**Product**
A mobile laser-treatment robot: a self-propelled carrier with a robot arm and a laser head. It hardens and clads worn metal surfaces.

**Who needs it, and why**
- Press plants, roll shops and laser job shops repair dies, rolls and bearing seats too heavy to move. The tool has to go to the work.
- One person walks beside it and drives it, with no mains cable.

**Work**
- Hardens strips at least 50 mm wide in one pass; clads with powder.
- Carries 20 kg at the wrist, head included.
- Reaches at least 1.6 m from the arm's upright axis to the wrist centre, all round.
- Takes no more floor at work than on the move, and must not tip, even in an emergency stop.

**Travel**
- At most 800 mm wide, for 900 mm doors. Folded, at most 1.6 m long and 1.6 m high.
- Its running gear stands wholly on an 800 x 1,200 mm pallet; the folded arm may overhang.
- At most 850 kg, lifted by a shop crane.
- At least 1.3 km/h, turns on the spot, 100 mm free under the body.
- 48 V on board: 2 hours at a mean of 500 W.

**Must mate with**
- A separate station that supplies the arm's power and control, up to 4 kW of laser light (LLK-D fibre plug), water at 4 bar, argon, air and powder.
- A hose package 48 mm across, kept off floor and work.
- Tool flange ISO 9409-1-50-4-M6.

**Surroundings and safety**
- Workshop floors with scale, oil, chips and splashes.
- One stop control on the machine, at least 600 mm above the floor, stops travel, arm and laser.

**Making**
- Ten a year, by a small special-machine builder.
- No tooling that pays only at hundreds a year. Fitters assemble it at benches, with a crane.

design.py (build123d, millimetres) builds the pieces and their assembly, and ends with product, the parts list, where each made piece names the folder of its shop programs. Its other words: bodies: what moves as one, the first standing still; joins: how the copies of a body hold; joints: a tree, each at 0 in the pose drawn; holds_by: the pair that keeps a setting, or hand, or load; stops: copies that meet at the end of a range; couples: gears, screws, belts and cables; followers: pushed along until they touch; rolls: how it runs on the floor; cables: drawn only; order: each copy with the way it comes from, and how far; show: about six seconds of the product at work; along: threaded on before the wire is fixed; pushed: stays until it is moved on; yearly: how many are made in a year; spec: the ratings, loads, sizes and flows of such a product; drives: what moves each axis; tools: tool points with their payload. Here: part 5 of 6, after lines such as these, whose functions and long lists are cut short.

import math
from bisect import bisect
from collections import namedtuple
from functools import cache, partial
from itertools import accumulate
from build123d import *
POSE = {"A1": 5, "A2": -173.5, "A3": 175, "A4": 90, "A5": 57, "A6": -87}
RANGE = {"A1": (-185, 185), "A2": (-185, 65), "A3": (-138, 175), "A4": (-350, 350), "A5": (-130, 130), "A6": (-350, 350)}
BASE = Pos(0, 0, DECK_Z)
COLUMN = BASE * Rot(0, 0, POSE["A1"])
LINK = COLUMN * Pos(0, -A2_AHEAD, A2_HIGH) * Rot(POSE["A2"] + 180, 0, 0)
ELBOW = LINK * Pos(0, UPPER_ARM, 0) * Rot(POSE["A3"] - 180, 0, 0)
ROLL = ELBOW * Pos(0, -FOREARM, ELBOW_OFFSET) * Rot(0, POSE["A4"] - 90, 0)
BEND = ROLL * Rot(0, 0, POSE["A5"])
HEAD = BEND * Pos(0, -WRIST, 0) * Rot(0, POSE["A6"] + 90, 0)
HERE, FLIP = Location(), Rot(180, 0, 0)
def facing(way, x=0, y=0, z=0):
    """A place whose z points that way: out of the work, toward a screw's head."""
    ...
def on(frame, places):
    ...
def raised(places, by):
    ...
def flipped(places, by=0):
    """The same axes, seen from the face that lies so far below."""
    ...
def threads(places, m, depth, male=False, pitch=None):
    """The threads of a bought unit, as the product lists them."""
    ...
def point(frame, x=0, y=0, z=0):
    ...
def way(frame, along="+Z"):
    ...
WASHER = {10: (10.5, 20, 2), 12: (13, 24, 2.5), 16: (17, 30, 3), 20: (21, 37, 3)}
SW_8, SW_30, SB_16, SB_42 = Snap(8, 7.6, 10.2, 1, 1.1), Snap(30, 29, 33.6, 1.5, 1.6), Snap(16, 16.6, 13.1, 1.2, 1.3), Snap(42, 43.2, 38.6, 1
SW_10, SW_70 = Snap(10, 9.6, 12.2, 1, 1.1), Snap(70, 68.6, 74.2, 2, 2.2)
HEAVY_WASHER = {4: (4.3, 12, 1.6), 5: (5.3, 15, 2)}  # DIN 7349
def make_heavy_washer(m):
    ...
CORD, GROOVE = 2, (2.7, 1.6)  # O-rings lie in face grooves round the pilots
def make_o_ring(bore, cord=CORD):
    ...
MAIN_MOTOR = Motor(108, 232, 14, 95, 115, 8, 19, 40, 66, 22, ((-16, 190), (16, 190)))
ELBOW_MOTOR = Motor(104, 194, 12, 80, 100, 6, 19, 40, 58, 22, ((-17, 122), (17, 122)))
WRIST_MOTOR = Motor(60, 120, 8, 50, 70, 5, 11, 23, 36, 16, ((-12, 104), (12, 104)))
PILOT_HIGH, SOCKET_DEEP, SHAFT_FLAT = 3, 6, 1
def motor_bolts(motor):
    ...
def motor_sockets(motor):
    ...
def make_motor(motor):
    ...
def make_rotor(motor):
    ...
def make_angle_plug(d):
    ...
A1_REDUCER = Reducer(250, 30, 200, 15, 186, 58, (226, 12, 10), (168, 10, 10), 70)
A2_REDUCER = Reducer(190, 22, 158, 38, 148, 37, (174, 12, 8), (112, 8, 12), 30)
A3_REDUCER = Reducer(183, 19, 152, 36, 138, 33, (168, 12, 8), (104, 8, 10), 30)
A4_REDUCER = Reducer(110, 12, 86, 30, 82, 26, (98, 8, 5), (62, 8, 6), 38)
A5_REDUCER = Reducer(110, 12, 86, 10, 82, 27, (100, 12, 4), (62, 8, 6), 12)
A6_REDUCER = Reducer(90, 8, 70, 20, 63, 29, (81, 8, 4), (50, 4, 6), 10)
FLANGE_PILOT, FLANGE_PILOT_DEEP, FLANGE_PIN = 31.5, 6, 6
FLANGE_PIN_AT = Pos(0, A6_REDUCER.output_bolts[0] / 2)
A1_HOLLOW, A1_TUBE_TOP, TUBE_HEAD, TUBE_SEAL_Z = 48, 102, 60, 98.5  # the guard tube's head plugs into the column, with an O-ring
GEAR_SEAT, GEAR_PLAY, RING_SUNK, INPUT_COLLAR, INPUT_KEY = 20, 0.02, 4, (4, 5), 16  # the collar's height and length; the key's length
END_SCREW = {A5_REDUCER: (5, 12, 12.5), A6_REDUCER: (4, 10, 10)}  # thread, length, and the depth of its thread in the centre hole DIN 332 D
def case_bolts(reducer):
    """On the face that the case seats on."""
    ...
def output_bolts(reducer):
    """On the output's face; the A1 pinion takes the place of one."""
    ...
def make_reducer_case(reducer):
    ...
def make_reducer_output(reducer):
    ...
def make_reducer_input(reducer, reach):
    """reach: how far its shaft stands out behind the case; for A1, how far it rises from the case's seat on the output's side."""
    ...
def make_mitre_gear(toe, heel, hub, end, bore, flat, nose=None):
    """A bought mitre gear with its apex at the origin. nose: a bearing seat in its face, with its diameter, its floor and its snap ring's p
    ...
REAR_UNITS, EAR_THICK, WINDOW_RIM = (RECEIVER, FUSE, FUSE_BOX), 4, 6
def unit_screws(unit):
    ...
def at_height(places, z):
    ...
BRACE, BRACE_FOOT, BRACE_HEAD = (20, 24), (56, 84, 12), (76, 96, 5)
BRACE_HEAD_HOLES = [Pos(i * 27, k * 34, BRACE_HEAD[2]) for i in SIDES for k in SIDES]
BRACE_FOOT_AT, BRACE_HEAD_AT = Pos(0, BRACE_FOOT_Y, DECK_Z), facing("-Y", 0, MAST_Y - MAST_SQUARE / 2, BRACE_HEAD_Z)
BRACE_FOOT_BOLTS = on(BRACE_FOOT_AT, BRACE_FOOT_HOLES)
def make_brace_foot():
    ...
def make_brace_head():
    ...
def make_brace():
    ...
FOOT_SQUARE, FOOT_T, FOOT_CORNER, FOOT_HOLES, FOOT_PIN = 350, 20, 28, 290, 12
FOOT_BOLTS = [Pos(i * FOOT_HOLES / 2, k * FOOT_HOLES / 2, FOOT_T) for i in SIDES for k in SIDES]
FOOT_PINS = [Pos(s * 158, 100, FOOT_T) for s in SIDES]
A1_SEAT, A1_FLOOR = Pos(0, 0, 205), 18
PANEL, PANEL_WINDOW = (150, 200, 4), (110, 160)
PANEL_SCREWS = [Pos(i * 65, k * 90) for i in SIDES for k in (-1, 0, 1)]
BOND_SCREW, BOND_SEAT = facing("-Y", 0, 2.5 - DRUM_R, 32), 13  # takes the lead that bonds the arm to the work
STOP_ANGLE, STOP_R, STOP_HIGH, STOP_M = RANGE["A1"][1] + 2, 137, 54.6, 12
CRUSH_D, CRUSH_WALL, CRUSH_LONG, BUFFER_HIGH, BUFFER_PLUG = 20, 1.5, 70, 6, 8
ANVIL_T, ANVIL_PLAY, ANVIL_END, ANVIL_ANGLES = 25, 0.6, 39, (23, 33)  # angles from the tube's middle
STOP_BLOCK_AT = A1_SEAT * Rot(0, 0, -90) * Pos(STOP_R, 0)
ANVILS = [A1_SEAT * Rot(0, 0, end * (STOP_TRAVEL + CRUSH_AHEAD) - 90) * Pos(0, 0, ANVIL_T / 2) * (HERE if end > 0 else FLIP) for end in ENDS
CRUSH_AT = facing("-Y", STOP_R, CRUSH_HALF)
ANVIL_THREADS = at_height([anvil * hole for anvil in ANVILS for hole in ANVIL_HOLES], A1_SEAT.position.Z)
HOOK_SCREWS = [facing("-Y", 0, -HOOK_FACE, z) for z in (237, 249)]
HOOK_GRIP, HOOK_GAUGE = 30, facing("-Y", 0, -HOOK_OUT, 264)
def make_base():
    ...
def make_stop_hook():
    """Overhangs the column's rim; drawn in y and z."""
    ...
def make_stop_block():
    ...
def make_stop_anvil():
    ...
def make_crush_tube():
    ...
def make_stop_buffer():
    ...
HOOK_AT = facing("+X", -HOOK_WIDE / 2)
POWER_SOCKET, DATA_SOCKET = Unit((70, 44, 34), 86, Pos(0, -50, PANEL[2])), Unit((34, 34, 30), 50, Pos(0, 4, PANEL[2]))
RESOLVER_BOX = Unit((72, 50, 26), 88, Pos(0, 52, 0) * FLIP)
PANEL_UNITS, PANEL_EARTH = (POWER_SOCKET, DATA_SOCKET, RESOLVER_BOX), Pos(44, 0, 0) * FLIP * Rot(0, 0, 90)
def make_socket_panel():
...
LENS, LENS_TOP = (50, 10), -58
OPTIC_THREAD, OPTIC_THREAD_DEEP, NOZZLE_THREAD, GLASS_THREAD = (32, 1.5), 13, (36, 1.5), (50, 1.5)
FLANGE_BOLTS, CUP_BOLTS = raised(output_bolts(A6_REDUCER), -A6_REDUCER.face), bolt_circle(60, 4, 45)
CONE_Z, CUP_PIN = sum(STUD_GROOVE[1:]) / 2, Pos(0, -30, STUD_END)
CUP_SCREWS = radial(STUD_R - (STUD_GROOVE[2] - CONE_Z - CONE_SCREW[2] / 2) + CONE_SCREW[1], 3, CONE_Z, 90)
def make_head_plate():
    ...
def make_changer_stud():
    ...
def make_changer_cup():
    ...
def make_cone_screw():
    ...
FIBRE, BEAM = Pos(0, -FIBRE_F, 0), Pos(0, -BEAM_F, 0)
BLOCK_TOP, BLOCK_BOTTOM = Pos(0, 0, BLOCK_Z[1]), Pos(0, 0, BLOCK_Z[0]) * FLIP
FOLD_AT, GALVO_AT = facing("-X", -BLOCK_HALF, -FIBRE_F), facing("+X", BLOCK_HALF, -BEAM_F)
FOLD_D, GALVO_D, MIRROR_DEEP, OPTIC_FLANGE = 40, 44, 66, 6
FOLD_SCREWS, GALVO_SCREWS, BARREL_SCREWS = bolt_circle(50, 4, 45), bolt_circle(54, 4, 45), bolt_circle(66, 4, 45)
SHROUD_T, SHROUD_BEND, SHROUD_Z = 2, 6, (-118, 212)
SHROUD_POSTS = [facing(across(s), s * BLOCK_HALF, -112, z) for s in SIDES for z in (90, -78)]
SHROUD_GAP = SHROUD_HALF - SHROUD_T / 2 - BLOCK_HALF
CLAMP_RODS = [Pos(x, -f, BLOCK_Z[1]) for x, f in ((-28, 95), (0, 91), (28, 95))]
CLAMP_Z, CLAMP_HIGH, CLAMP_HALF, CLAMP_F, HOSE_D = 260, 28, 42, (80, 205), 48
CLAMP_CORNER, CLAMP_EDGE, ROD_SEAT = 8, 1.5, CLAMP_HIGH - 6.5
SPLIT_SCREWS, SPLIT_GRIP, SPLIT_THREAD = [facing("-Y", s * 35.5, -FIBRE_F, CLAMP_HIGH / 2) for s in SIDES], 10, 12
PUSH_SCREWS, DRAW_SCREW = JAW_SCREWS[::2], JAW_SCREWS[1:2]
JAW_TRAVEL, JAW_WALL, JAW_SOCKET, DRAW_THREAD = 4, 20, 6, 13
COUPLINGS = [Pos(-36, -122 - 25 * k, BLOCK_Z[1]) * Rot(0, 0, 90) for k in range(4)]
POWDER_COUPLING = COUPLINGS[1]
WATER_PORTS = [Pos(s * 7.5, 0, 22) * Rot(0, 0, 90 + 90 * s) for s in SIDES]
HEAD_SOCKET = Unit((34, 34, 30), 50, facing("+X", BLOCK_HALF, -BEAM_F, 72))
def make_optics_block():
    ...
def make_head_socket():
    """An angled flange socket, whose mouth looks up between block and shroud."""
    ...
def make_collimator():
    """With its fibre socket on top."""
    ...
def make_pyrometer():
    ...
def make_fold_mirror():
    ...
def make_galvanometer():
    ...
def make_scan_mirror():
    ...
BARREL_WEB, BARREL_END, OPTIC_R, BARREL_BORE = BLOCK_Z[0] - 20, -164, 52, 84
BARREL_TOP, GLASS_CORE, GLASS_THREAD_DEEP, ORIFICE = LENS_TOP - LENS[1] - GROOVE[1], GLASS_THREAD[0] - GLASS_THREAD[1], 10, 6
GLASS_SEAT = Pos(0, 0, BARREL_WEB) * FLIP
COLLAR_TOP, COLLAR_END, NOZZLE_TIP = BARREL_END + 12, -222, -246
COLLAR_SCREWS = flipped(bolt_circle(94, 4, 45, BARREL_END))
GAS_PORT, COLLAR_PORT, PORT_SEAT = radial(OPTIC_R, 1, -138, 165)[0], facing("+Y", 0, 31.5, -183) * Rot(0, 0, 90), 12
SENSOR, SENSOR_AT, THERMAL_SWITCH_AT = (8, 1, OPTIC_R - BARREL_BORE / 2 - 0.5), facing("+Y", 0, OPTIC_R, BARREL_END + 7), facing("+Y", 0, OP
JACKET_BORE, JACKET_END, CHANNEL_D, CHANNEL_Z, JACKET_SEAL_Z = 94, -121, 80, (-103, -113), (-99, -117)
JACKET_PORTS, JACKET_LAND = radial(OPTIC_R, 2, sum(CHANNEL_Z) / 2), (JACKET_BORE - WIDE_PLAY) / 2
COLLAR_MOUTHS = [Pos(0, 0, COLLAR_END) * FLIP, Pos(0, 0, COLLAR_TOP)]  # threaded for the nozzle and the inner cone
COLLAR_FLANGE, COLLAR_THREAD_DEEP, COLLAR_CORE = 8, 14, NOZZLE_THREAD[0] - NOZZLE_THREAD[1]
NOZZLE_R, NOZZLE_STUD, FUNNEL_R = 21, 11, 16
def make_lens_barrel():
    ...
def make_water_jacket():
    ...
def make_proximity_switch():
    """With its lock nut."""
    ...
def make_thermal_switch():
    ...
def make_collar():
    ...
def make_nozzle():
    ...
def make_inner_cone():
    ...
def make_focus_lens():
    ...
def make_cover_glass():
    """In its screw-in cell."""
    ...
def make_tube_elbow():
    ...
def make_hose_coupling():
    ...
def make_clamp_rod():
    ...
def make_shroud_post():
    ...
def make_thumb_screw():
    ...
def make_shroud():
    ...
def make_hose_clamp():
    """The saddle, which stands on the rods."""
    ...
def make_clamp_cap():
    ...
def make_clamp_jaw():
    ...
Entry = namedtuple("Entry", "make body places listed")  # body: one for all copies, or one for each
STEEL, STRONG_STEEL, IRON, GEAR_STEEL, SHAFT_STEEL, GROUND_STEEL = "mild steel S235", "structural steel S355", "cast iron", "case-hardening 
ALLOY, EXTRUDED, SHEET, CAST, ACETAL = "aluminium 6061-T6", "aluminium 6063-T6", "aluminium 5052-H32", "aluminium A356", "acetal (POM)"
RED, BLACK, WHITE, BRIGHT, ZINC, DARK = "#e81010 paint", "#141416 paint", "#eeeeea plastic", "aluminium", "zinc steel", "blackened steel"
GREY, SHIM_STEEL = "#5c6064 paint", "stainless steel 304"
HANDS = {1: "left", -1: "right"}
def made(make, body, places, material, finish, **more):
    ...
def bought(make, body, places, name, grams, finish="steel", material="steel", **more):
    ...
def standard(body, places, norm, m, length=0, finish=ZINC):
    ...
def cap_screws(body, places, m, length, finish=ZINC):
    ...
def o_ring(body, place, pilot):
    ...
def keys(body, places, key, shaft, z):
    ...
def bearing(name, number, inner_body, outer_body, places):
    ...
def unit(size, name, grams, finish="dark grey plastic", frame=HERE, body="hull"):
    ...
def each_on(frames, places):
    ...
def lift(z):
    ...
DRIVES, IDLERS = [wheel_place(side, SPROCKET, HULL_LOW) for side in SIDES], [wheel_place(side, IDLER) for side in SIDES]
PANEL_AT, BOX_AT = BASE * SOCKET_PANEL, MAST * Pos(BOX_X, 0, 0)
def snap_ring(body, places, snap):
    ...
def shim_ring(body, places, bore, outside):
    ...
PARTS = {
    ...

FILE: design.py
    "Brace": made(make_brace, "hull", [facing("+X", -BRACE[0] / 2)], ALLOY, BRIGHT),
    "Brace foot": made(make_brace_foot, "hull", [BRACE_FOOT_AT], ALLOY, BRIGHT),
    "Brace head": made(make_brace_head, "hull", [BRACE_HEAD_AT], ALLOY, BRIGHT),
    "Brace foot screw": cap_screws("hull", BRACE_FOOT_BOLTS, 8, 25),
    "Brace head screw": cap_screws("hull", on(BRACE_HEAD_AT, BRACE_HEAD_HOLES), 5, 10),
}


def reducer(axis, size, name, grams, case, output, shaft, reach, finish="steel"):
    """case and output: the body and the place of each part; shaft: the input's body; a case that is in view is painted with its link."""
    tapped = {"case": threads(flipped(case_bolts(size)), size.case_bolts[2], 2.2 * size.case_bolts[2]), "output": []} if size is A1_REDUCER else \
             {"case": [], "output": threads(output_bolts(size), size.output_bolts[2], 2 * size.output_bolts[2])}
    centre = {"threads": threads(flipped([HERE], size.back + reach), *END_SCREW[size][::2])} if size in END_SCREW else {}
    return {f"{axis} reducer case": bought(partial(make_reducer_case, size), case[0], [case[1]], name, grams[0], finish, threads=tapped["case"]),
            f"{axis} reducer output": bought(partial(make_reducer_output, size), output[0], [output[1]], name, grams[1], threads=tapped["output"]),
            f"{axis} reducer input": bought(partial(make_reducer_input, size, reach), shaft, [output[1] if size is A1_REDUCER else case[1]], name, grams[2], **centre)}


def servo(axis, motor, body, place, rotor_place):
    name, grams, length = SERVOS[motor]
    return {f"{axis} motor": bought(partial(make_motor, motor), body, [place], name, grams[0], BLACK, "aluminium", threads=threads(motor_sockets(motor), motor.plug - 4, SOCKET_DEEP, pitch=1)),
            f"{axis} rotor": bought(partial(make_rotor, motor), f"{axis} rotor", [rotor_place], name, grams[1]),
            f"{axis} motor seal": o_ring(body, place, motor.pilot),
            f"{axis} motor screw": cap_screws(body, on(place, raised(motor_bolts(motor), motor.flange)), motor.m, length, DARK),
            f"{axis} plug": bought(partial(make_angle_plug, motor.plug), body, on(place, motor_sockets(motor)), f"keyed angle plug M{motor.plug + 1} with coupling nut, 630 V 20 A", 5 * motor.plug,
                                   "chrome", "zinc", threads=threads([HERE], motor.plug - 4, SOCKET_DEEP - 1, True, 1))}


def mitre(body, places, sizes, name, grams):
    return bought(partial(make_mitre_gear, *sizes), body, places, name, grams)


def end_screw(axis, size, toe):
    """toe: the place on the mitre wheel's face."""
    m, length, _ = END_SCREW[size]
    bore, outside, thick = HEAVY_WASHER[m]
    return {f"{axis} wheel washer": bought(partial(make_heavy_washer, m), f"{axis} input", [toe], f"heavy washer DIN 7349 {bore}x{outside}x{thick}", round((outside**2 - bore**2) * thick / 162, 1), ZINC),
            f"{axis} wheel screw, thread lock": cap_screws(f"{axis} input", raised([toe], thick), m, length, DARK)}


def case_screws(body, place, size, length):
    return cap_screws(body, on(place, raised(case_bolts(size), size.thick)), size.case_bolts[2], length, DARK)


def output_seats(place, size, seat):
    return on(place, raised(output_bolts(size), seat - size.face))


def output_screws(body, place, size, seat, length):
    return cap_screws(body, output_seats(place, size, seat), size.output_bolts[2], length, DARK)


SERVOS = {MAIN_MOTOR: ("AC servo motor 400 V 3 kW, 10 N m, 30 N m peak, 4500 rpm, with 16 N m brake 24 V and resolver", (9800, 2200), 25),
          ELBOW_MOTOR: ("AC servo motor 400 V 1.5 kW, 5.6 N m, 16 N m peak, 4500 rpm, with 9 N m brake 24 V and resolver", (5600, 1400), 20),
          WRIST_MOTOR: ("AC servo motor 400 V 0.5 kW, 1.3 N m, 4 N m peak, 6000 rpm, with 1.5 N m brake 24 V and resolver", (1450, 300), 16)}
REDUCTION = {"A1": 32.5, "A2": 60, "A3": 125, "A4": 50, "A5": 50, "A6": 50}
LARGE_MITRES, SMALL_MITRES = "spiral bevel gearbox set 1:1, module 2, lapped", "spiral bevel gearbox set 1:1, module 1.25, lapped"
DRIVE_END, FLANGE = ELBOW * GEARS, HEAD * FORWARD
CROSS_SEATS, CROSS_SHAFTS = [ROLL * DOWNWARD, BEND * SECOND_CROSS], [BEND * DOWNWARD, BEND * DOWNWARD * CROSS_MESH]
A6_WHEEL_AT = BEND * Pos(0, -CROSS_APART, 0) * FORWARD
CROSS_HOMES, CROSS_BODIES = ["forearm", "swing frame"], ["first cross shaft", "second cross shaft"]
HUB_FACES = [LINK * hub.place * lift(hub.outer) for hub in HUBS]
CLAMPS = [HEAD * lift(CLAMP_Z + k * CLAMP_HIGH) for k in range(2)]
OPTIC_THREADS = threads([HERE], OPTIC_THREAD[0], 10, True, OPTIC_THREAD[1])


def fitting(make, places, name, grams):
    return bought(make, "head", on(HEAD, places), name, grams, "chrome", "brass", threads=threads([HERE], 5, 5, True))


def twice(items):
    return [item for item in items for _ in range(2)]


PARTS |= {
    # Base and axis 1
    "Base": made(make_base, "hull", [BASE], IRON, BLACK),
    "Foot pin": standard("hull", on(BASE, raised(FOOT_PINS, -2 * FOOT_T)), "ISO2338", FOOT_PIN, 60),
    "Foot washer": standard("hull", on(BASE, FOOT_BOLTS), "ISO7089", 20),
    "Foot bolt": standard("hull", on(BASE, raised(FOOT_BOLTS, WASHER[20][2])), "ISO4017", 20, 45),

    "Stop hook": made(make_stop_hook, "hull", [BASE * HOOK_AT], STEEL, BLACK),
    "Hook screw": cap_screws("hull", on(BASE, raised(HOOK_SCREWS, HOOK_GRIP)), 6, 40),
    "Stop block": made(make_stop_block, "stop block", [BASE * STOP_BLOCK_AT], STEEL, ZINC),
    "Stop screw": cap_screws("column", [COLUMN * STOP_DRIVER], STOP_M, 16, DARK),
    "Stop anvil": made(make_stop_anvil, "hull", on(BASE, ANVILS), STEEL, ZINC),
    "Crush tube": made(make_crush_tube, "hull", each_on(on(BASE, ANVILS), [CRUSH_AT]), STEEL, ZINC),
    "Stop buffer": bought(make_stop_buffer, "hull", each_on(on(BASE, ANVILS), [CRUSH_AT * lift(CRUSH_LONG)]), f"push-in rubber buffer {CRUSH_D} x {BUFFER_HIGH}", 4, "black rubber", "rubber NBR"),
    "Anvil screw": cap_screws("hull", on(BASE, raised(ANVIL_THREADS, ANVIL_T)), STOP_M, 45, DARK),
    "Bonding screw": standard("hull", [BASE * BOND_SCREW], "ISO7380", 6, 8),
    "Socket panel": made(make_socket_panel, "hull", [PANEL_AT], STEEL, BLACK),
    "Panel screw": standard("hull", on(PANEL_AT, raised(PANEL_SCREWS, PANEL[2])), "ISO7380", 5, 10),
    "Power socket": unit(POWER_SOCKET, "keyed motor socket, 24 poles, 500 V 16 A", 260, BRIGHT, PANEL_AT),
    "Data socket": unit(DATA_SOCKET, "keyed data socket, 12 poles", 70, BRIGHT, PANEL_AT),
    "Resolver box": unit(RESOLVER_BOX, "resolver-to-digital converter, 6 channels, 24 V", 180, BRIGHT, PANEL_AT),
    "Socket screw": cap_screws("hull", on(PANEL_AT, raised([at for size in PANEL_UNITS for at in unit_screws(size)], EAR_THICK)), 4, 8),
    **reducer("A1", A1_REDUCER, "hollow cycloidal reducer size 100, 32.5:1, with main bearing and seals", (5400, 11000, 1100), ("hull", BASE * A1_SEAT), ("column", COLUMN * A1_SEAT), "A1 input", A1_GEAR.z1),
    "A1 case screw": cap_screws("hull", on(BASE * A1_SEAT, flipped(case_bolts(A1_REDUCER), A1_FLOOR)), 10, 35),
    "A1 output screw": cap_screws("column", on(COLUMN * A1_SEAT, flipped(output_bolts(A1_REDUCER), A1_REDUCER.face + A1_REDUCER.back)), 10, 90),
    "A1 reducer seal": o_ring("hull", BASE * A1_SEAT, A1_REDUCER.body),
    "Tube seal": Entry(partial(make_o_ring, TUBE_HEAD - 3.5), "column", [COLUMN * A1_SEAT * lift(TUBE_SEAL_Z)], {"bought": f"ORING {TUBE_HEAD - 3.5}x{CORD}", "material": "rubber NBR"}),
    "A1 gear": made(make_a1_gear, "A1 input", [COLUMN * A1_SEAT], GEAR_STEEL, "steel"),
    "A1 gear ring": snap_ring("A1 input", [COLUMN * A1_SEAT * lift(A1_GEAR.z1 - RING_SUNK)], SW_70),
    "Column": made(make_column, "column", [COLUMN], IRON, RED),
    **servo("A1", MAIN_MOTOR, "column", COLUMN * A1_MOTOR_AT, COLUMN * A1_ROTOR_AT),
    "A1 pinion": made(make_a1_pinion, "A1 rotor", [COLUMN * A1_ROTOR_AT], GEAR_STEEL, "steel"),
    **bearing("A1 pinion bearing", A1_BEARING, "A1 rotor", "column", [COLUMN * A1_ROTOR_AT * lift(A1_BEARING_Z)]),
    # Axis 2
    **reducer("A2", A2_REDUCER, "cycloidal reducer size 100, 60:1, with main bearing and seals", (2400, 8500, 500), ("column", COLUMN * A2_SEAT), ("upper arm", LINK * A2_OUTPUT), "A2 input", -A2_GEAR.z0 - A2_REDUCER.back),
    "A2 case screw": case_screws("column", COLUMN * A2_SEAT, A2_REDUCER, 35),
    "A2 reducer seal": o_ring("column", COLUMN * A2_SEAT, A2_REDUCER.body),
    "Oil plug": standard("column", on(COLUMN, [*OIL_PLUGS, A1_DRAIN, A1_FILL]), "ISO4026", OIL_M, 12),
    "A2 gear": made(make_a2_gear, "A2 input", [COLUMN * A2_SEAT], GEAR_STEEL, "steel"),
    "A2 gear ring": snap_ring("A2 input", [COLUMN * A2_SEAT * lift(A2_GEAR.z0 + RING_SUNK) * FLIP], SW_30),
    **servo("A2", MAIN_MOTOR, "column", COLUMN * A2_MOTOR_AT, COLUMN * A2_ROTOR_AT),
    "A2 pinion": made(make_a2_pinion, "A2 rotor", [COLUMN * A2_ROTOR_AT], GEAR_STEEL, "steel"),
    "Pinion screw": standard(["A1 rotor", "A2 rotor"], [COLUMN * at * PINION_SCREW_AT for at in (A1_ROTOR_AT, A2_ROTOR_AT)], "ISO4026", 6, 6),
    "Upper arm": made(make_upper_arm, "upper arm", [LINK], CAST, RED),
    "A2 output washer": standard("upper arm", output_seats(LINK * A2_OUTPUT, A2_REDUCER, HUBS[0].seat), "ISO7089", 12),
    "A2 output screw": output_screws("upper arm", LINK * A2_OUTPUT, A2_REDUCER, HUBS[0].seat + WASHER[12][2], 40),
    "Grommet": bought(make_grommet, ["column", "upper arm", "upper arm"], on(COLUMN, OUTLETS[1:]) + on(LINK, LINK_PORTS), f"conduit grommet {CONDUIT_D} for a hole of {OUTLET_D}", 5, "black rubber", "rubber EPDM"),
    "Lead grommet": bought(make_lead_grommet, "column", on(COLUMN, OUTLETS[:1]), f"slit grommet for five leads, for a hole of {OUTLET_D}", 9, "black rubber", "rubber EPDM"),
    "Hub cover": made(make_hub_cover, "upper arm", HUB_FACES, ALLOY, RED),
    "Hub cover screw": standard("upper arm", each_on(HUB_FACES, raised(HUB_COVER_SCREWS, HUB_COVER_T)), "ISO7380", 5, 12),
    # Axis 3
    **reducer("A3", A3_REDUCER, "cycloidal reducer size 60, 125:1, with main bearing and seals", (2000, 6450, 450), ("arm housing", ELBOW * A3_SEAT), ("upper arm", LINK * A3_OUTPUT), "A3 rotor", 35, RED),
    "A3 case screw": case_screws("arm housing", ELBOW * A3_SEAT, A3_REDUCER, 35),
    "A3 output washer": standard("upper arm", output_seats(LINK * A3_OUTPUT, A3_REDUCER, HUBS[1].seat), "ISO7089", 10),
    "A3 output screw": output_screws("upper arm", LINK * A3_OUTPUT, A3_REDUCER, HUBS[1].seat + WASHER[10][2], 30),
    "A3 reducer seal": o_ring("arm housing", ELBOW * A3_SEAT, A3_REDUCER.body),
    "Arm housing": made(make_arm_housing, "arm housing", [ELBOW], CAST, RED),
    "Conduit holder": bought(make_conduit_holder, "arm housing", [ELBOW * HOLDER_AT], f"hinged conduit holder {CONDUIT_D} on a post, M6", 24, "black plastic", "PA6", threads=threads([HERE], 6, 7, True)),
    **servo("A3", ELBOW_MOTOR, "arm housing", ELBOW * A3_MOTOR_AT, ELBOW * A3_SEAT * lift(A3_SEAT_X) * FLIP),
    # Motors of the wrist, and the three shafts
    "Motor plate": made(make_motor_plate, "arm housing", [DRIVE_END], ALLOY, RED),
    "Plate pin": standard("arm housing", on(DRIVE_END, raised(PLATE_PINS, -8)), "ISO2338", PLATE_PIN, 16),
    "Plate screw": cap_screws("arm housing", on(DRIVE_END, PLATE_SCREWS), 6, 16),
    **servo("A4", WRIST_MOTOR, "arm housing", DRIVE_END * WRIST_MOTORS[0], DRIVE_END * A4_MESH),
    **servo("A5", WRIST_MOTOR, "arm housing", DRIVE_END * WRIST_MOTORS[1], DRIVE_END * A5_MESH),
    **servo("A6", WRIST_MOTOR, "arm housing", DRIVE_END, DRIVE_END * A6_LINE),
    "A4 pinion": made(make_a4_pinion, "A4 rotor", [DRIVE_END * A4_MESH], GEAR_STEEL, "steel"),
    "A5 pinion": made(make_a5_pinion, "A5 rotor", [DRIVE_END * A5_MESH], GEAR_STEEL, "steel"),
    "Coupling": made(make_coupling, "A6 rotor", [DRIVE_END * A6_LINE], SHAFT_STEEL, "blackened steel"),
    "Set screw": standard(["A4 rotor", "A5 rotor", "A6 rotor"], [DRIVE_END * at * SET_SCREW_AT for at in (A4_MESH, A5_MESH, A6_LINE)], "ISO4026", 5, 6),
    "Second set screw": standard(["A4 rotor", "A5 rotor"], [DRIVE_END * at * SECOND_SCREW_AT for at in (A4_MESH, A5_MESH)], "ISO4026", 5, 6),
    "A4 gear": made(make_a4_gear, "A4 shaft", [DRIVE_END], GEAR_STEEL, "steel"),
    "A5 gear": made(make_a5_gear, "A5 shaft", [DRIVE_END], GEAR_STEEL, "steel"),
    "A4 key": keys("A4 shaft", [DRIVE_END], TUBE_KEY, A4_TUBE[0], A4_KEY_Z),
    "A5 key": keys("A5 shaft", [DRIVE_END], TUBE_KEY, A5_TUBE[0], A5_KEY_Z),
    **bearing("Gear bearing", GEAR_BEARING, ["A4 shaft", "A5 shaft"], "arm housing", [DRIVE_END * lift(z) for z in (A4_BEARING_Z, A5_BEARING_Z)]),
    "Gear bore ring": snap_ring("arm housing", on(DRIVE_END, GEAR_BORE_RINGS), SB_42),
    "Gear shaft ring": snap_ring(["A4 shaft", "A5 shaft"], on(DRIVE_END, GEAR_SHAFT_RINGS), SW_30),
    "A4 tube": made(make_a4_tube, "A4 shaft", [DRIVE_END], GROUND_STEEL, "steel"),
    "A5 tube": made(make_a5_tube, "A5 shaft", [DRIVE_END], GROUND_STEEL, "steel"),
    "Tube lip seal": bought(make_v_ring, "A5 shaft", [DRIVE_END * lift(A4_TUBE_Z[1])], f"V-ring VA-{A5_TUBE[0]}", 1.5, "black rubber", "rubber NBR"),
    "A6 shaft": made(make_a6_shaft, "A6 rotor", [DRIVE_END * A6_LINE], GROUND_STEEL, "steel"),
    "A6 key": keys("A6 rotor", [DRIVE_END * A6_LINE], A6_KEY, A6_SHAFT_D, A6_KEY_Z),
    "A6 shaft ring": snap_ring("A6 rotor", [DRIVE_END * lift(z) for z in A6_RING_Z], SW_8),
    "Steady bush": made(make_steady_bush, "A5 shaft", [DRIVE_END * lift(z) for z in STEADY_Z], "phosphor bronze", "bronze"),
    "Steady O-ring": Entry(partial(make_o_ring, 9.5, STEADY_CORD), "A5 shaft", [DRIVE_END * lift(z + s) for z in STEADY_Z for s in STEADY_GROOVES], {"bought": f"ORING 9.5x{STEADY_CORD}", "material": "rubber NBR"}),
    # Axis 4
    **reducer("A4", A4_REDUCER, "hollow strain wave reducer size 25, 50:1, hat type, with crossed roller bearing for 258 N m", (750, 1050, 280), ("arm housing", ELBOW * A4_SEAT), ("forearm", ROLL * A4_OUTPUT), "A4 shaft", A4_REACH),
    "A4 case screw": case_screws("arm housing", ELBOW * A4_SEAT, A4_REDUCER, 20),
    "Forearm adapter": made(make_forearm_adapter, "forearm", [ROLL * A4_OUTPUT], ALLOY, BRIGHT),
    **bearing("Forearm bearing", FOREARM_BEARING, "forearm", "arm housing", [ROLL * A4_OUTPUT * lift(FOREARM_BEARING_Z)]),
    "A4 output screw": output_screws("forearm", ROLL * A4_OUTPUT, A4_REDUCER, ADAPTER_SEAT, 20),
    "Forearm": made(make_forearm, "forearm", [ROLL * BACKWARD], ALLOY, RED),
    "Forearm rear screw": standard("forearm", on(ROLL * BACKWARD, REAR_SCREWS), "ISO10642", 6, 16),
    "Forearm front screw": standard("forearm", on(ROLL * BACKWARD, FRONT_SCREWS), "ISO10642", 6, 16),
    # Axis 5
    "Wrist housing": made(make_wrist_housing, "forearm", [ROLL], CAST, RED),
    "Pinion shim": made(make_pinion_shim, "forearm", [ROLL * BACKWARD * lift(SPIGOT_END)], SHIM_STEEL, "stainless steel"),
    "Pinion cartridge": made(make_pinion_cartridge, "forearm", [ROLL * BACKWARD], ALLOY, BRIGHT),
    "Pinion cartridge screw": cap_screws("forearm", on(ROLL * BACKWARD, raised(PINION_SCREWS, SLEEVE_FLANGE)), 4, 12),
    **bearing("Pinion bearing", PINION_BEARING, "A5 shaft", "forearm", on(ROLL * BACKWARD, PINION_BEARINGS)),
    **bearing("Nose bearing", NOSE_BEARING, "A6 rotor", "A5 shaft", [ROLL * BACKWARD * lift(NOSE_BEARING_Z)]),
    "Nose bore ring": snap_ring("A5 shaft", [ROLL * BACKWARD * lift(NOSE_BEARING_Z) * FLIP], SB_16),
    "A5 mitre pinion": mitre("A5 shaft", [ROLL * BACKWARD], A5_MITRE, LARGE_MITRES, 90),
    "A5 mitre wheel": mitre("A5 input", [ROLL], A5_WHEEL, LARGE_MITRES, 66),
    "A5 wheel shim": shim_ring("A5 input", [ROLL * lift(A5_WHEEL[3])], A5_REDUCER.shaft, 18),
    **end_screw("A5", A5_REDUCER, ROLL * lift(A5_WHEEL[0]) * FLIP),
    **reducer("A5", A5_REDUCER, "strain wave reducer size 25, 50:1, with crossed roller bearing", (420, 1070, 38), ("forearm", ROLL * A5_SEAT), ("swing frame", BEND * A5_SEAT), "A5 input", 11, RED),
    "A5 case screw": case_screws("forearm", ROLL * A5_SEAT, A5_REDUCER, 20),
    **bearing("Support bearing", SUPPORT_BEARING, "forearm", "swing frame", [ROLL * DOWNWARD * lift(SUPPORT_Z)]),
    "Swing frame": made(make_swing_frame, "swing frame", [BEND], CAST, RED),
    "Wrist yoke": made(make_wrist_yoke, "swing frame", [BEND], CAST, RED),
    "A5 output screw": output_screws("swing frame", BEND * A5_SEAT, A5_REDUCER, A5_REDUCER.face + CAP_GRIP, 20),
    "Yoke screw": cap_screws("swing frame", on(BEND, raised(YOKE_SCREWS, YOKE_GRIP)), 6, 20),
    # Axis 6
    "A6 mitre pinion": mitre("A6 rotor", [ROLL * BACKWARD * A6_LINE], A6_MITRE, SMALL_MITRES, 18),
    "A6 mitre wheel": mitre([*CROSS_BODIES, "A6 input"], [*CROSS_SHAFTS, A6_WHEEL_AT], A6_WHEEL, SMALL_MITRES, 21),
    "Nose shim": shim_ring("A6 rotor", [ROLL * BACKWARD * lift(A6_MITRE[3])], A6_SHAFT_D, 10),
    "A6 wheel shim": shim_ring("A6 input", [A6_WHEEL_AT * lift(A6_WHEEL[3])], A6_REDUCER.shaft, 16),
    **end_screw("A6", A6_REDUCER, A6_WHEEL_AT * lift(A6_WHEEL[0]) * FLIP),
    "Cross shim": made(make_cross_shim, CROSS_HOMES, raised(CROSS_SEATS, CARTRIDGE_Z), SHIM_STEEL, "stainless steel"),
    "Cross cartridge": made(make_cross_cartridge, CROSS_HOMES, CROSS_SEATS, ALLOY, BRIGHT),
    "Cross cartridge screw": cap_screws(twice(twice(CROSS_HOMES)), each_on(CROSS_SEATS, raised(CROSS_SCREWS, SLEEVE_FLANGE)), 4, 12),
    **bearing("Cross bearing", CROSS_BEARING, twice(CROSS_BODIES), twice(CROSS_HOMES), each_on(CROSS_SEATS, CROSS_BEARINGS)),
    "Cross shaft": made(make_cross_shaft, CROSS_BODIES, CROSS_SHAFTS, SHAFT_STEEL, "steel"),
    "Cross key": keys(CROSS_BODIES, CROSS_SHAFTS, CROSS_KEY, A6_REDUCER.shaft, CROSS_KEY_Z),
    "Cross gear": made(make_cross_gear, CROSS_BODIES, CROSS_SHAFTS, GEAR_STEEL, "steel"),
    "Cross gear ring": snap_ring(CROSS_BODIES, raised(CROSS_SHAFTS, CROSS_GEAR.z1), SW_10),
    "Wrist cover": made(make_wrist_cover, "swing frame", [BEND * DOWNWARD], ALLOY, RED),
    "Wrist cover screw": cap_screws("swing frame", on(BEND * DOWNWARD, raised(CASE_SCREWS, 4)), 4, 12),
    **reducer("A6", A6_REDUCER, "strain wave reducer size 20, 50:1, with crossed roller bearing", (280, 650, 50), ("swing frame", BEND * A6_SEAT), ("head", FLANGE * lift(-A6_REDUCER.face)), "A6 input", 17, RED),
    "A6 case screw": case_screws("swing frame", BEND * A6_SEAT, A6_REDUCER, 16),
    "Grease plug": standard(twice(["arm housing", "arm housing", "forearm", "swing frame", "swing frame"]),
                            on(ELBOW, HOUSING_PLUGS + ELBOW_PLUGS) + on(ROLL, BARREL_PLUGS) + on(BEND, SWING_PLUGS + on(DOWNWARD, COVER_PLUGS)), "ISO4026", GREASE_M, 8),
    # Changer and laser head
    "Flange pin": standard("head", [FLANGE * FLANGE_PIN_AT * lift(-7)], "ISO2338", FLANGE_PIN, 28),
    "Head plate": made(make_head_plate, "head", [FLANGE], ALLOY, BLACK),
    "Changer stud": made(make_changer_stud, "head", [FLANGE], SHAFT_STEEL, ZINC),
    "Flange screw": cap_screws("head", on(FLANGE, raised(FLANGE_BOLTS, STUD_SEAT)), 6, 35),
    "Changer pin": standard("head", [FLANGE * CUP_PIN * lift(CUP_PIN_OUT - 20)], "ISO2338", FLANGE_PIN, 20),
    "Changer cup": made(make_changer_cup, "head", [FLANGE], ALLOY, "#1c2f9c paint"),
    "Changer screw": bought(make_cone_screw, "head", on(FLANGE, CUP_SCREWS), f"cone point set screw ISO 4027 M{CONE_SCREW[0]}x{CONE_SCREW[1]}", 13, DARK, threads=threads([HERE], CONE_SCREW[0], 26, True)),
    "Cup screw": cap_screws("head", on(FLANGE, flipped(raised(CUP_BOLTS, CUP_SEAT))), 8, 35),
    "Optics block": made(make_optics_block, "head", [HEAD], ALLOY, BRIGHT, threads=threads(CLAMP_RODS, 8, 15) + threads(SHROUD_POSTS, 6, 11) + threads(COUPLINGS, 5, 8)),
    "Head socket": bought(make_head_socket, "head", [HEAD * HEAD_SOCKET.place], "keyed angle socket M23 for the hose package, 17 poles, 24 V", 90, "chrome", "zinc"),
    "Head socket screw": cap_screws("head", on(HEAD, raised(unit_screws(HEAD_SOCKET), EAR_THICK)), 4, 10),
    "Collimator": bought(make_collimator, "head", [HEAD * FIBRE * BLOCK_TOP], "collimator f 80 with LLK-D fibre socket, 6 kW", 480, "stainless steel", threads=OPTIC_THREADS),
    "Pyrometer": bought(make_pyrometer, "head", [HEAD * BEAM * BLOCK_TOP], "ratio pyrometer 24 V, 700 to 1800 C", 260, "stainless steel", threads=OPTIC_THREADS),
    "Fold mirror": bought(make_fold_mirror, "head", [HEAD * FOLD_AT], "water-cooled fold mirror in its mount", 640, "copper", "copper", threads=threads(WATER_PORTS, 5, 7)),
    "Galvanometer": bought(make_galvanometer, "head", [HEAD * GALVO_AT], GALVO := "galvanometer servo motor 24 V 100 W, with position sensor and mirror", 520, BLACK),
    "Scan mirror": bought(make_scan_mirror, "scan mirror", [HEAD * GALVO_AT], GALVO, 90, "chrome"),
    "Mirror screw": cap_screws("head", on(HEAD, raised(on(FOLD_AT, FOLD_SCREWS) + on(GALVO_AT, GALVO_SCREWS), OPTIC_FLANGE)), 4, 12),
    "Lens barrel": made(make_lens_barrel, "head", [HEAD * BEAM], ALLOY, BRIGHT, threads=threads([GLASS_SEAT], GLASS_THREAD[0], GLASS_THREAD_DEEP, pitch=GLASS_THREAD[1])),
    "Focus lens": bought(make_focus_lens, "head", [HEAD * BEAM * lift(LENS_TOP)], "fused silica lens 50 x 10, f 200", 40, "clear", "glass"),
    "Lens ring": o_ring("head", HEAD * BEAM * lift(BARREL_TOP), APERTURE - 1),
    "Barrel screw": cap_screws("head", on(HEAD * BEAM, flipped(raised(BARREL_SCREWS, BARREL_WEB))), 5, 30),
    "Water jacket": made(make_water_jacket, "head", [HEAD * BEAM], ALLOY, BRIGHT, threads=threads(JACKET_PORTS, 5, 6)),
    "Jacket seal": Entry(partial(make_o_ring, JACKET_BORE - 3.5), "head", [HEAD * BEAM * lift(z) for z in JACKET_SEAL_Z], {"bought": f"ORING {JACKET_BORE - 3.5}x{CORD}", "material": "rubber EPDM"}),

    "Collar sensor": bought(make_proximity_switch, "head", [HEAD * BEAM * SENSOR_AT], "inductive proximity switch M8x1, 24 V, with lock nut", 14, "stainless steel",
                            threads=threads([HERE], SENSOR[0], SENSOR[2], True, SENSOR[1])),
    "Thermal switch": bought(make_thermal_switch, "head", [HEAD * BEAM * THERMAL_SWITCH_AT], "thermal switch 70 C, NC, 24 V, on a stud M4", 8, "brass", "brass", threads=threads([HERE], 4, 4, True)),
    "Collar": made(make_collar, "head", [HEAD * BEAM], ALLOY, BRIGHT, threads=threads(COLLAR_MOUTHS, NOZZLE_THREAD[0], COLLAR_THREAD_DEEP, pitch=NOZZLE_THREAD[1])),
    "Cover glass": bought(make_cover_glass, "head", [HEAD * BEAM * GLASS_SEAT], "cover glass 45 in its screw-in cell M50x1.5", 30, "clear", "glass", threads=threads([HERE], GLASS_THREAD[0], 8, True, GLASS_THREAD[1])),
    "Collar screw": cap_screws("head", on(HEAD * BEAM, raised(COLLAR_SCREWS, 4)), 4, 12),
    "Nozzle": made(make_nozzle, "head", [HEAD * BEAM], "copper", "copper", threads=threads([lift(COLLAR_END) * FLIP], NOZZLE_THREAD[0], NOZZLE_STUD, True, NOZZLE_THREAD[1])),
    "Inner cone": made(make_inner_cone, "head", [HEAD * BEAM], "copper", "copper", threads=threads([lift(COLLAR_TOP)], NOZZLE_THREAD[0], NOZZLE_STUD, True, NOZZLE_THREAD[1])),
    "Gas elbow": fitting(make_tube_elbow, on(BEAM, [GAS_PORT, COLLAR_PORT]), "push-in swivel elbow M5, tube 6", 6),
    "Water elbow": fitting(make_tube_elbow, on(FOLD_AT, WATER_PORTS) + on(BEAM, JACKET_PORTS), "push-in swivel elbow M5, tube 6", 6),
    "Hose coupling": fitting(make_hose_coupling, [at for at in COUPLINGS if at is not POWDER_COUPLING], "self-sealing coupling plug DN 5 on a stud M5, with a push-in outlet for tube 6", 32),
    "Powder coupling": fitting(make_hose_coupling, [POWDER_COUPLING], "open coupling plug DN 5 on a stud M5, with a push-in outlet for tube 6", 30),
    "Clamp rod": made(make_clamp_rod, "head", on(HEAD, CLAMP_RODS), ALLOY, BLACK, threads=threads([HERE], 8, 12, True)),
    "Hose clamp": made(make_hose_clamp, "head", CLAMPS, ALLOY, BLACK),
    "Clamp cap": made(make_clamp_cap, "head", CLAMPS, ALLOY, BLACK),
    "Clamp cap screw": cap_screws("head", each_on(CLAMPS, raised(SPLIT_SCREWS, SPLIT_GRIP)), 5, 20, DARK),
    "Clamp jaw": made(make_clamp_jaw, "head", CLAMPS, ALLOY, BLACK),
    "Jaw screw": cap_screws("head", each_on(CLAMPS, raised(PUSH_SCREWS, JAW_WALL)), 5, 30),
    "Draw screw": cap_screws("head", each_on(CLAMPS, raised(DRAW_SCREW, JAW_WALL)), 5, 35),
    "Rod screw": cap_screws("head", on(CLAMPS[1], at_height(CLAMP_RODS, ROD_SEAT)), 6, 60),
    "Shroud post": made(make_shroud_post, "head", on(HEAD, SHROUD_POSTS), ALLOY, BRIGHT, threads=threads([HERE], 6, 9, True)),
    "Shroud": made(make_shroud, "head", [HEAD], SHEET, RED),
    "Thumb screw": bought(make_thumb_screw, "head", on(HEAD, raised(SHROUD_POSTS, SHROUD_GAP + SHROUD_T)), "knurled thumb screw M5x10", 16, "stainless steel", "stainless steel 303", threads=threads([HERE], 5, 10, True)),
}


def placed(name):
    piece = PARTS[name].make()
    return [at * piece for at in PARTS[name].places]


if __name__ == "__main__":
    assembly = Compound(children=[
        *placed("Hull floor"),  # Hull floor
        *placed("Hull side left"),  # Hull side left
        *placed("Hull side right"),  # Hull side right
        *placed("Front plate"),  # Front plate
        *placed("Rear plate"),  # Rear plate
        *placed("Doubler"),  # Doubler
        *placed("Cross member"),  # Cross member
        *placed("Ledge"),  # Ledge
        *placed("Splash plate"),  # Splash plate
        *placed("Lid tape"),  # Lid tape
        *placed("Hull lid"),  # Hull lid
        *placed("Lid screw"),  # Lid screw
        *placed("Pin ear"),  # Pin ear
        *placed("Slot ear"),  # Slot ear
        *placed("Ear"),  # Ear
        *placed("Ear bar"),  # Ear bar
        *placed("Ear screw"),  # Ear screw
        *placed("Ear nut"),  # Ear nut
        *placed("Deck"),  # Deck
        *placed("Front deck pin"),  # Front deck pin
        *placed("Rear deck pin"),  # Rear deck pin
        *placed("Deck washer"),  # Deck washer
        *placed("Deck bolt"),  # Deck bolt
        *placed("Lifting ring"),  # Lifting ring
        *placed("Inner plate"),  # Inner plate
        *placed("Outer plate"),  # Outer plate
        *placed("Guide bulkhead"),  # Guide bulkhead
        *placed("Anchor bulkhead"),  # Anchor bulkhead
        *placed("Roller rail"),  # Roller rail
        *placed("Frame boss"),  # Frame boss
        *placed("Frame washer"),  # Frame washer
        *placed("Frame screw"),  # Frame screw
        *placed("Side cover"),  # Side cover
        *placed("End strip"),  # End strip
        *placed("Side cover screw"),  # Side cover screw
        *placed("Lead roller"),  # Lead roller
        *placed("Roller"),  # Roller
        *placed("Roller axle"),  # Roller axle
        *placed("Axle nut"),  # Axle nut
        *placed("Idler yoke"),  # Idler yoke
        *placed("Idler bearing inner ring"),  # Idler bearing inner ring
        *placed("Idler bearing outer ring"),  # Idler bearing outer ring
        *placed("Idler axle"),  # Idler axle
        *placed("Idler hub"),  # Idler hub
        *placed("Idler wheel"),  # Idler wheel
        *placed("Hub circlip"),  # Hub circlip
        *placed("Idler screw"),  # Idler screw
        *placed("Tension stud"),  # Tension stud
        *placed("Stud lock nut"),  # Stud lock nut
        *placed("Tension nut"),  # Tension nut
        *placed("Tension lock nut"),  # Tension lock nut
        *placed("Track"),  # Track
        *placed("Gearmotor"),  # Gearmotor
        *placed("Gearmotor output"),  # Gearmotor output
        *placed("Bearing housing"),  # Bearing housing
        *placed("Drive bearing inner ring"),  # Drive bearing inner ring
        *placed("Drive bearing outer ring"),  # Drive bearing outer ring
        *placed("Sprocket shaft"),  # Sprocket shaft
        *placed("Circlip"),  # Circlip
        *placed("Drive key"),  # Drive key
        *placed("Drive screw"),  # Drive screw
        *placed("Sprocket"),  # Sprocket
        *placed("Sprocket screw"),  # Sprocket screw
        *placed("Battery"),  # Battery
        *placed("Battery cradle"),  # Battery cradle
        *placed("Battery stud"),  # Battery stud
        *placed("Battery clamp"),  # Battery clamp
        *placed("Clamp nut"),  # Clamp nut
        *placed("Tray post"),  # Tray post
        *placed("Post screw"),  # Post screw
        *placed("Tray"),  # Tray
        *placed("Tray screw"),  # Tray screw
        *placed("Motor controller"),  # Motor controller
        *placed("Converter"),  # Converter
        *placed("Contactor"),  # Contactor
        *placed("Charger rail"),  # Charger rail
        *placed("Charger"),  # Charger
        *placed("Unit screw"),  # Unit screw
        *placed("Fuse"),  # Fuse
        *placed("Fuse box"),  # Fuse box
        *placed("Fuse screw"),  # Fuse screw
        *placed("Receiver"),  # Receiver
        *placed("Receiver screw"),  # Receiver screw
        *placed("Board spacer"),  # Board spacer
        *placed("Interlock board"),  # Interlock board
        *placed("Board screw"),  # Board screw
        *placed("Stop button"),  # Stop button
        *placed("Stop socket"),  # Stop socket
        *placed("Station socket"),  # Station socket
        *placed("Isolator"),  # Isolator
        *placed("Mains inlet"),  # Mains inlet
        *placed("Panel nut"),  # Panel nut
        *placed("Earth lug"),  # Earth lug
        *placed("Earth screw"),  # Earth screw
        *placed("Gland"),  # Gland
        *placed("Stalk spacer"),  # Stalk spacer
        *placed("Beacon stalk"),  # Beacon stalk
        *placed("Stalk screw"),  # Stalk screw
        *placed("Beacon base"),  # Beacon base
        *placed("Beacon lens"),  # Beacon lens
        *placed("Beacon screw"),  # Beacon screw
        *placed("Mast foot"),  # Mast foot
        *placed("Mast tube"),  # Mast tube
        *placed("Mast screw"),  # Mast screw
        *placed("Mast slider"),  # Mast slider
        *placed("Mast shoe"),  # Mast shoe
        *placed("Shoe screw"),  # Shoe screw
        *placed("Mast guide"),  # Mast guide
        *placed("Guide screw"),  # Guide screw
        *placed("Mast clamp screw"),  # Mast clamp screw
        *placed("Lock bush"),  # Lock bush
        *placed("Lock bolt"),  # Lock bolt
        *placed("Lock nut"),  # Lock nut
        *placed("Hose ring"),  # Hose ring
        *placed("Hose ring screw"),  # Hose ring screw
        *placed("Mast box"),  # Mast box
        *placed("Box screw"),  # Box screw
        *placed("Box plug"),  # Box plug
        *placed("Plug screw"),  # Plug screw
        *placed("Brace"),  # Brace
        *placed("Brace foot"),  # Brace foot
        *placed("Brace head"),  # Brace head
        *placed("Brace foot screw"),  # Brace foot screw
        *placed("Brace head screw"),  # Brace head screw
        *placed("Base"),  # Base
        *placed("Foot pin"),  # Foot pin
        *placed("Foot washer"),  # Foot washer
        *placed("Foot bolt"),  # Foot bolt
        *placed("Stop hook"),  # Stop hook
        *placed("Hook screw"),  # Hook screw
        *placed("Stop block"),  # Stop block
        *placed("Stop screw"),  # Stop screw
        *placed("Stop anvil"),  # Stop anvil
        *placed("Crush tube"),  # Crush tube
        *placed("Stop buffer"),  # Stop buffer
        *placed("Anvil screw"),  # Anvil screw
        *placed("Bonding screw"),  # Bonding screw
        *placed("Socket panel"),  # Socket panel
        *placed("Panel screw"),  # Panel screw
        *placed("Power socket"),  # Power socket
        *placed("Data socket"),  # Data socket
        *placed("Resolver box"),  # Resolver box
        *placed("Socket screw"),  # Socket screw
        *placed("A1 reducer case"),  # A1 reducer case
        *placed("A1 reducer output"),  # A1 reducer output
        *placed("A1 reducer input"),  # A1 reducer input
        *placed("A1 case screw"),  # A1 case screw
        *placed("A1 output screw"),  # A1 output screw
        *placed("A1 reducer seal"),  # A1 reducer seal
        *placed("Tube seal"),  # Tube seal
        *placed("A1 gear"),  # A1 gear
        *placed("A1 gear ring"),  # A1 gear ring
        *placed("Column"),  # Column
        *placed("A1 motor"),  # A1 motor
        *placed("A1 rotor"),  # A1 rotor
        *placed("A1 motor seal"),  # A1 motor seal
        *placed("A1 motor screw"),  # A1 motor screw
        *placed("A1 plug"),  # A1 plug
        *placed("A1 pinion"),  # A1 pinion
        *placed("A1 pinion bearing inner ring"),  # A1 pinion bearing inner ring
        *placed("A1 pinion bearing outer ring"),  # A1 pinion bearing outer ring
        *placed("A2 reducer case"),  # A2 reducer case
        *placed("A2 reducer output"),  # A2 reducer output
        *placed("A2 reducer input"),  # A2 reducer input
        *placed("A2 case screw"),  # A2 case screw
        *placed("A2 reducer seal"),  # A2 reducer seal
        *placed("Oil plug"),  # Oil plug
        *placed("A2 gear"),  # A2 gear
        *placed("A2 gear ring"),  # A2 gear ring
        *placed("A2 motor"),  # A2 motor
        *placed("A2 rotor"),  # A2 rotor
        *placed("A2 motor seal"),  # A2 motor seal
        *placed("A2 motor screw"),  # A2 motor screw
        *placed("A2 plug"),  # A2 plug
        *placed("A2 pinion"),  # A2 pinion
        *placed("Pinion screw"),  # Pinion screw
        *placed("Upper arm"),  # Upper arm
        *placed("A2 output washer"),  # A2 output washer
        *placed("A2 output screw"),  # A2 output screw
        *placed("Grommet"),  # Grommet
        *placed("Lead grommet"),  # Lead grommet
        *placed("Hub cover"),  # Hub cover
        *placed("Hub cover screw"),  # Hub cover screw
        *placed("A3 reducer case"),  # A3 reducer case
        *placed("A3 reducer output"),  # A3 reducer output
        *placed("A3 reducer input"),  # A3 reducer input
        *placed("A3 case screw"),  # A3 case screw
        *placed("A3 output washer"),  # A3 output washer
        *placed("A3 output screw"),  # A3 output screw
        *placed("A3 reducer seal"),  # A3 reducer seal
        *placed("Arm housing"),  # Arm housing
        *placed("Conduit holder"),  # Conduit holder
        *placed("A3 motor"),  # A3 motor
        *placed("A3 rotor"),  # A3 rotor
        *placed("A3 motor seal"),  # A3 motor seal
        *placed("A3 motor screw"),  # A3 motor screw
        *placed("A3 plug"),  # A3 plug
        *placed("Motor plate"),  # Motor plate
        *placed("Plate pin"),  # Plate pin
        *placed("Plate screw"),  # Plate screw
        *placed("A4 motor"),  # A4 motor
        *placed("A4 rotor"),  # A4 rotor
        *placed("A4 motor seal"),  # A4 motor seal
        *placed("A4 motor screw"),  # A4 motor screw
        *placed("A4 plug"),  # A4 plug
        *placed("A5 motor"),  # A5 motor
        *placed("A5 rotor"),  # A5 rotor
        *placed("A5 motor seal"),  # A5 motor seal
        *placed("A5 motor screw"),  # A5 motor screw
        *placed("A5 plug"),  # A5 plug
        *placed("A6 motor"),  # A6 motor
        *placed("A6 rotor"),  # A6 rotor
        *placed("A6 motor seal"),  # A6 motor seal
        *placed("A6 motor screw"),  # A6 motor screw
        *placed("A6 plug"),  # A6 plug
        *placed("A4 pinion"),  # A4 pinion
        *placed("A5 pinion"),  # A5 pinion
        *placed("Coupling"),  # Coupling
        *placed("Set screw"),  # Set screw
        *placed("Second set screw"),  # Second set screw
        *placed("A4 gear"),  # A4 gear
        *placed("A5 gear"),  # A5 gear
        *placed("A4 key"),  # A4 key
        *placed("A5 key"),  # A5 key
        *placed("Gear bearing inner ring"),  # Gear bearing inner ring
        *placed("Gear bearing outer ring"),  # Gear bearing outer ring
        *placed("Gear bore ring"),  # Gear bore ring
        *placed("Gear shaft ring"),  # Gear shaft ring
        *placed("A4 tube"),  # A4 tube
        *placed("A5 tube"),  # A5 tube
        *placed("Tube lip seal"),  # Tube lip seal
        *placed("A6 shaft"),  # A6 shaft
        *placed("A6 key"),  # A6 key
        *placed("A6 shaft ring"),  # A6 shaft ring
        *placed("Steady bush"),  # Steady bush
        *placed("Steady O-ring"),  # Steady O-ring
        *placed("A4 reducer case"),  # A4 reducer case
        *placed("A4 reducer output"),  # A4 reducer output
        *placed("A4 reducer input"),  # A4 reducer input
        *placed("A4 case screw"),  # A4 case screw
        *placed("Forearm adapter"),  # Forearm adapter
        *placed("Forearm bearing inner ring"),  # Forearm bearing inner ring
        *placed("Forearm bearing outer ring"),  # Forearm bearing outer ring
        *placed("A4 output screw"),  # A4 output screw
        *placed("Forearm"),  # Forearm
        *placed("Forearm rear screw"),  # Forearm rear screw
        *placed("Forearm front screw"),  # Forearm front screw
        *placed("Wrist housing"),  # Wrist housing
        *placed("Pinion shim"),  # Pinion shim
        *placed("Pinion cartridge"),  # Pinion cartridge
        *placed("Pinion cartridge screw"),  # Pinion cartridge screw
        *placed("Pinion bearing inner ring"),  # Pinion bearing inner ring
        *placed("Pinion bearing outer ring"),  # Pinion bearing outer ring
        *placed("Nose bearing inner ring"),  # Nose bearing inner ring
        *placed("Nose bearing outer ring"),  # Nose bearing outer ring
        *placed("Nose bore ring"),  # Nose bore ring
        *placed("A5 mitre pinion"),  # A5 mitre pinion
        *placed("A5 mitre wheel"),  # A5 mitre wheel
        *placed("A5 wheel shim"),  # A5 wheel shim
        *placed("A5 wheel washer"),  # A5 wheel washer
        *placed("A5 wheel screw, thread lock"),  # A5 wheel screw, thread lock
        *placed("A5 reducer case"),  # A5 reducer case
        *placed("A5 reducer output"),  # A5 reducer output
        *placed("A5 reducer input"),  # A5 reducer input
        *placed("A5 case screw"),  # A5 case screw
        *placed("Support bearing inner ring"),  # Support bearing inner ring
        *placed("Support bearing outer ring"),  # Support bearing outer ring
        *placed("Swing frame"),  # Swing frame
        *placed("Wrist yoke"),  # Wrist yoke
        *placed("A5 output screw"),  # A5 output screw
        *placed("Yoke screw"),  # Yoke screw
        *placed("A6 mitre pinion"),  # A6 mitre pinion
        *placed("A6 mitre wheel"),  # A6 mitre wheel
        *placed("Nose shim"),  # Nose shim
        *placed("A6 wheel shim"),  # A6 wheel shim
        *placed("A6 wheel washer"),  # A6 wheel washer
        *placed("A6 wheel screw, thread lock"),  # A6 wheel screw, thread lock
        *placed("Cross shim"),  # Cross shim
        *placed("Cross cartridge"),  # Cross cartridge
        *placed("Cross cartridge screw"),  # Cross cartridge screw
        *placed("Cross bearing inner ring"),  # Cross bearing inner ring
        *placed("Cross bearing outer ring"),  # Cross bearing outer ring
        *placed("Cross shaft"),  # Cross shaft
        *placed("Cross key"),  # Cross key
        *placed("Cross gear"),  # Cross gear
        *placed("Cross gear ring"),  # Cross gear ring
        *placed("Wrist cover"),  # Wrist cover
        *placed("Wrist cover screw"),  # Wrist cover screw
        *placed("A6 reducer case"),  # A6 reducer case
        *placed("A6 reducer output"),  # A6 reducer output
        *placed("A6 reducer input"),  # A6 reducer input
        *placed("A6 case screw"),  # A6 case screw
        *placed("Grease plug"),  # Grease plug
        *placed("Flange pin"),  # Flange pin
        *placed("Head plate"),  # Head plate
        *placed("Changer stud"),  # Changer stud
        *placed("Flange screw"),  # Flange screw
        *placed("Changer pin"),  # Changer pin
        *placed("Changer cup"),  # Changer cup
        *placed("Changer screw"),  # Changer screw
        *placed("Cup screw"),  # Cup screw
        *placed("Optics block"),  # Optics block
        *placed("Head socket"),  # Head socket
        *placed("Head socket screw"),  # Head socket screw
        *placed("Collimator"),  # Collimator
        *placed("Pyrometer"),  # Pyrometer
        *placed("Fold mirror"),  # Fold mirror
        *placed("Galvanometer"),  # Galvanometer
        *placed("Scan mirror"),  # Scan mirror
        *placed("Mirror screw"),  # Mirror screw
        *placed("Lens barrel"),  # Lens barrel
        *placed("Focus lens"),  # Focus lens
        *placed("Lens ring"),  # Lens ring
        *placed("Barrel screw"),  # Barrel screw
        *placed("Water jacket"),  # Water jacket
        *placed("Jacket seal"),  # Jacket seal
        *placed("Collar sensor"),  # Collar sensor
        *placed("Thermal switch"),  # Thermal switch
        *placed("Collar"),  # Collar
        *placed("Cover glass"),  # Cover glass
        *placed("Collar screw"),  # Collar screw
        *placed("Nozzle"),  # Nozzle
        *placed("Inner cone"),  # Inner cone
        *placed("Gas elbow"),  # Gas elbow
        *placed("Water elbow"),  # Water elbow
        *placed("Hose coupling"),  # Hose coupling
        *placed("Powder coupling"),  # Powder coupling
        *placed("Clamp rod"),  # Clamp rod
        *placed("Hose clamp"),  # Hose clamp
        *placed("Clamp cap"),  # Clamp cap
        *placed("Clamp cap screw"),  # Clamp cap screw
        *placed("Clamp jaw"),  # Clamp jaw
        *placed("Jaw screw"),  # Jaw screw
        *placed("Draw screw"),  # Draw screw
        *placed("Rod screw"),  # Rod screw
        *placed("Shroud post"),  # Shroud post
        *placed("Shroud"),  # Shroud
        *placed("Thumb screw"),  # Thumb screw
    ])


# ================================================================ Product
ALL = (0, 1)


def numbers(name, share):
    """share: which of so many equal shares of the copies, as (0, 2) for the left side."""
    count = len(PARTS[name].places) // share[1]
    return range(share[0] * count, (share[0] + 1) * count)


def copies(name, share=ALL):
    return [f"{name}-{k + 1}" for k in numbers(name, share)]


def bodies():
    members = {"hull": []}
    for name, entry in PARTS.items():
        for k, copy in enumerate(copies(name)):
            members.setdefault(entry.body if isinstance(entry.body, str) else entry.body[k], []).append(copy)
    return members


def join(kind, name, other, share=ALL, others=ALL):
    """Each copy to the one of the other piece that it belongs to."""
    ours, theirs = copies(name, share), copies(other, others)
    return [[copy, theirs[k * len(theirs) // len(ours)], kind] for k, copy in enumerate(ours)]


def seated(name, shaft, housing, share=ALL):
    """A bearing's rings, each on its seat."""
    return join("press", f"{name} inner ring", shaft, share) + join("press", f"{name} outer ring", housing, share)


def hinge(name, on_body, frame, moves=None, along="+Z", **more):
    return {"name": name, "type": "hinge", "on": on_body, "moves": moves or name, "at": point(frame), "axis": way(frame, along), **more}


def axis(name, on_body, moves, frame, along):
    return hinge(name, on_body, frame, moves, along, range=[end - POSE[name] for end in RANGE[name]])


def geared(follows, drive, ratio, follower, driver, unit=False):
    return {"follows": follows, "drive": drive, "ratio": round(ratio, 5), "between": [follower, driver], **({"unit": True} if unit else {})}


def reduced(name, follows, ratio=1):
    return geared(follows, name, ratio * REDUCTION[name], f"{name} reducer input-1", f"{name} reducer output-1", True)


def spur(name, drive, gear, pinion):
    return geared(f"{name} rotor", drive, -gear.teeth / pinion.teeth, f"{name} pinion-1", f"{name} gear-1")


def servo_drive(name, rated, peak, speed, **more):
    return {"joint": name, "by": [f"{name} motor-1", f"{name} rotor-1"], "rated": rated, "peak": peak, "speed": speed, "brake": True, **more}


def put(*names, along="+Z", travel=60, share=ALL):
    """Brings each copy in along an axis of its own place. Several names are the parts of one unit."""
    steps = {}
    for k in numbers(names[0], share):
        steps.setdefault(tuple(way(PARTS[names[0]].places[k], along)), []).extend(f"{name}-{k + 1}" for name in names)
    return [{"put": members, "from": list(side), "travel": travel} for side, members in steps.items()]


def put_bearing(name, **how):
    return put(f"{name} inner ring", f"{name} outer ring", **how)


def with_seal(name):
    return put(f"{name} seal", along="-Z", travel=100) if f"{name} seal" in PARTS else []


def put_motor(name):
    return put(f"{name} motor", f"{name} rotor") + with_seal(f"{name} motor")


def put_reducer(name, travel=60):
    return put(f"{name} reducer case", f"{name} reducer output", f"{name} reducer input", travel=travel) + with_seal(f"{name} reducer")


def led(copy, *path):
    return [{"put": copy, "path": [list(move) for move in path]}]


def group(name, steps, frame, along="+Z", travel=100):
    """Built aside, and then brought in as one."""
    return [{"group": name, "steps": steps}, {"put": [f"@{name}"], "from": way(frame, along), "travel": travel}]


def track_side(k, side):
    hand, half = HANDS[side], (k, 2)
    quarter = lambda i: (2 * k + i, 4)
    drive = [*put("Sprocket shaft", share=half), *put_bearing("Drive bearing", along="-Z", travel=190, share=quarter(1)), *put("Bearing housing", along="-Z", travel=200, share=half),
             *put_bearing("Drive bearing", along="-Z", travel=110, share=quarter(0)), *put("Circlip", along="-Z", travel=90, share=half), *put("Drive key", along="+X", share=half)]
    wheel = lambda i: group(f"{hand} idler wheel {i + 1}", [*put("Idler hub", share=quarter(i)), *put("Idler wheel", along="-Z", share=quarter(i)), *put("Hub circlip", along="-Z", share=quarter(i))],
                            IDLERS[k], "-Z" if i else "+Z")
    idler = [*put("Idler yoke", share=half), *put_bearing("Idler bearing", share=quarter(1)), *put("Idler axle", travel=130, share=half), *put_bearing("Idler bearing", share=quarter(0)),
             *wheel(0), *wheel(1), *put("Idler screw", share=half), *put("Tension stud", share=half), *put("Stud lock nut", travel=160, share=half),
             *put("Tension nut", along="-Z", share=half)]
    rollers = copies("Roller", half)
    frame = [*put("Inner plate", share=half), *put("Frame boss", share=half),
             {"put": copies("Guide bulkhead", half) + copies("Anchor bulkhead", half), "from": [side, 0, 0], "travel": 160},
             *led(copies("Outer plate", half), (side * 40, 0, 0)), *led(copies("Roller rail", half), (side * 20, 0, 0))]
    return [{"put": copies("Gearmotor", half) + copies("Gearmotor output", half), "path": [[-side * 16, 0, 0], [0, 0, 110], [0, -40, 0], [0, 0, 170]]},
            *group(f"{hand} drive", drive, DRIVES[k]), *put("Drive screw", travel=140, share=half), *put("Sprocket", share=half), *put("Sprocket screw", share=half),
            *group(f"{hand} frame", frame, DRIVES[k]), *put("Frame washer", travel=40, share=half), *put("Frame screw", travel=50, share=half),
            *led(copies("Lead roller", half) + rollers[:-1], (0, 0, -80)), *led(rollers[-1:], (0, 0, 70)),
            *put("Roller axle", travel=200, share=half), *put("Axle nut", travel=18, share=half),
            *group(f"{hand} idler", idler, IDLERS[k], "-X", 460),
            *led(copies("Tension lock nut", half), (0, 55, 0), (side * 120, 0, 0)),
            {"put": copies("Track", half), "in_place": "wound"},  # the endless track is hooked over the slackened idler
            *led(copies("Side cover", half) + copies("End strip", half), (side * 30, 0, 0)), *put("Side cover screw", share=half)]


def ear_bracket(k, ear):
    return group(f"ear bracket {k + 1}", put("Ear bar", share=(k, 4)) + led([ear], (0, 0, 30)), HERE, travel=80)


def cross_drive(k):
    half = (k, 2)
    steps = [*put("Cross shaft", share=half), *put_bearing("Cross bearing", along="-Z", share=(2 * k + 1, 4)), *put("Cross cartridge", along="-Z", share=half),
             *put_bearing("Cross bearing", along="-Z", share=(2 * k, 4)), *put("A6 mitre wheel", along="-Z", share=(k, 3)), *put("Cross key", along="+X", share=half)]
    return [*put("Cross shim", share=half), *group(f"cross drive {k + 1}", steps, CROSS_SEATS[k]), *put("Cross cartridge screw", share=half)]


EARS = [*copies("Pin ear"), *copies("Slot ear"), *copies("Ear")]
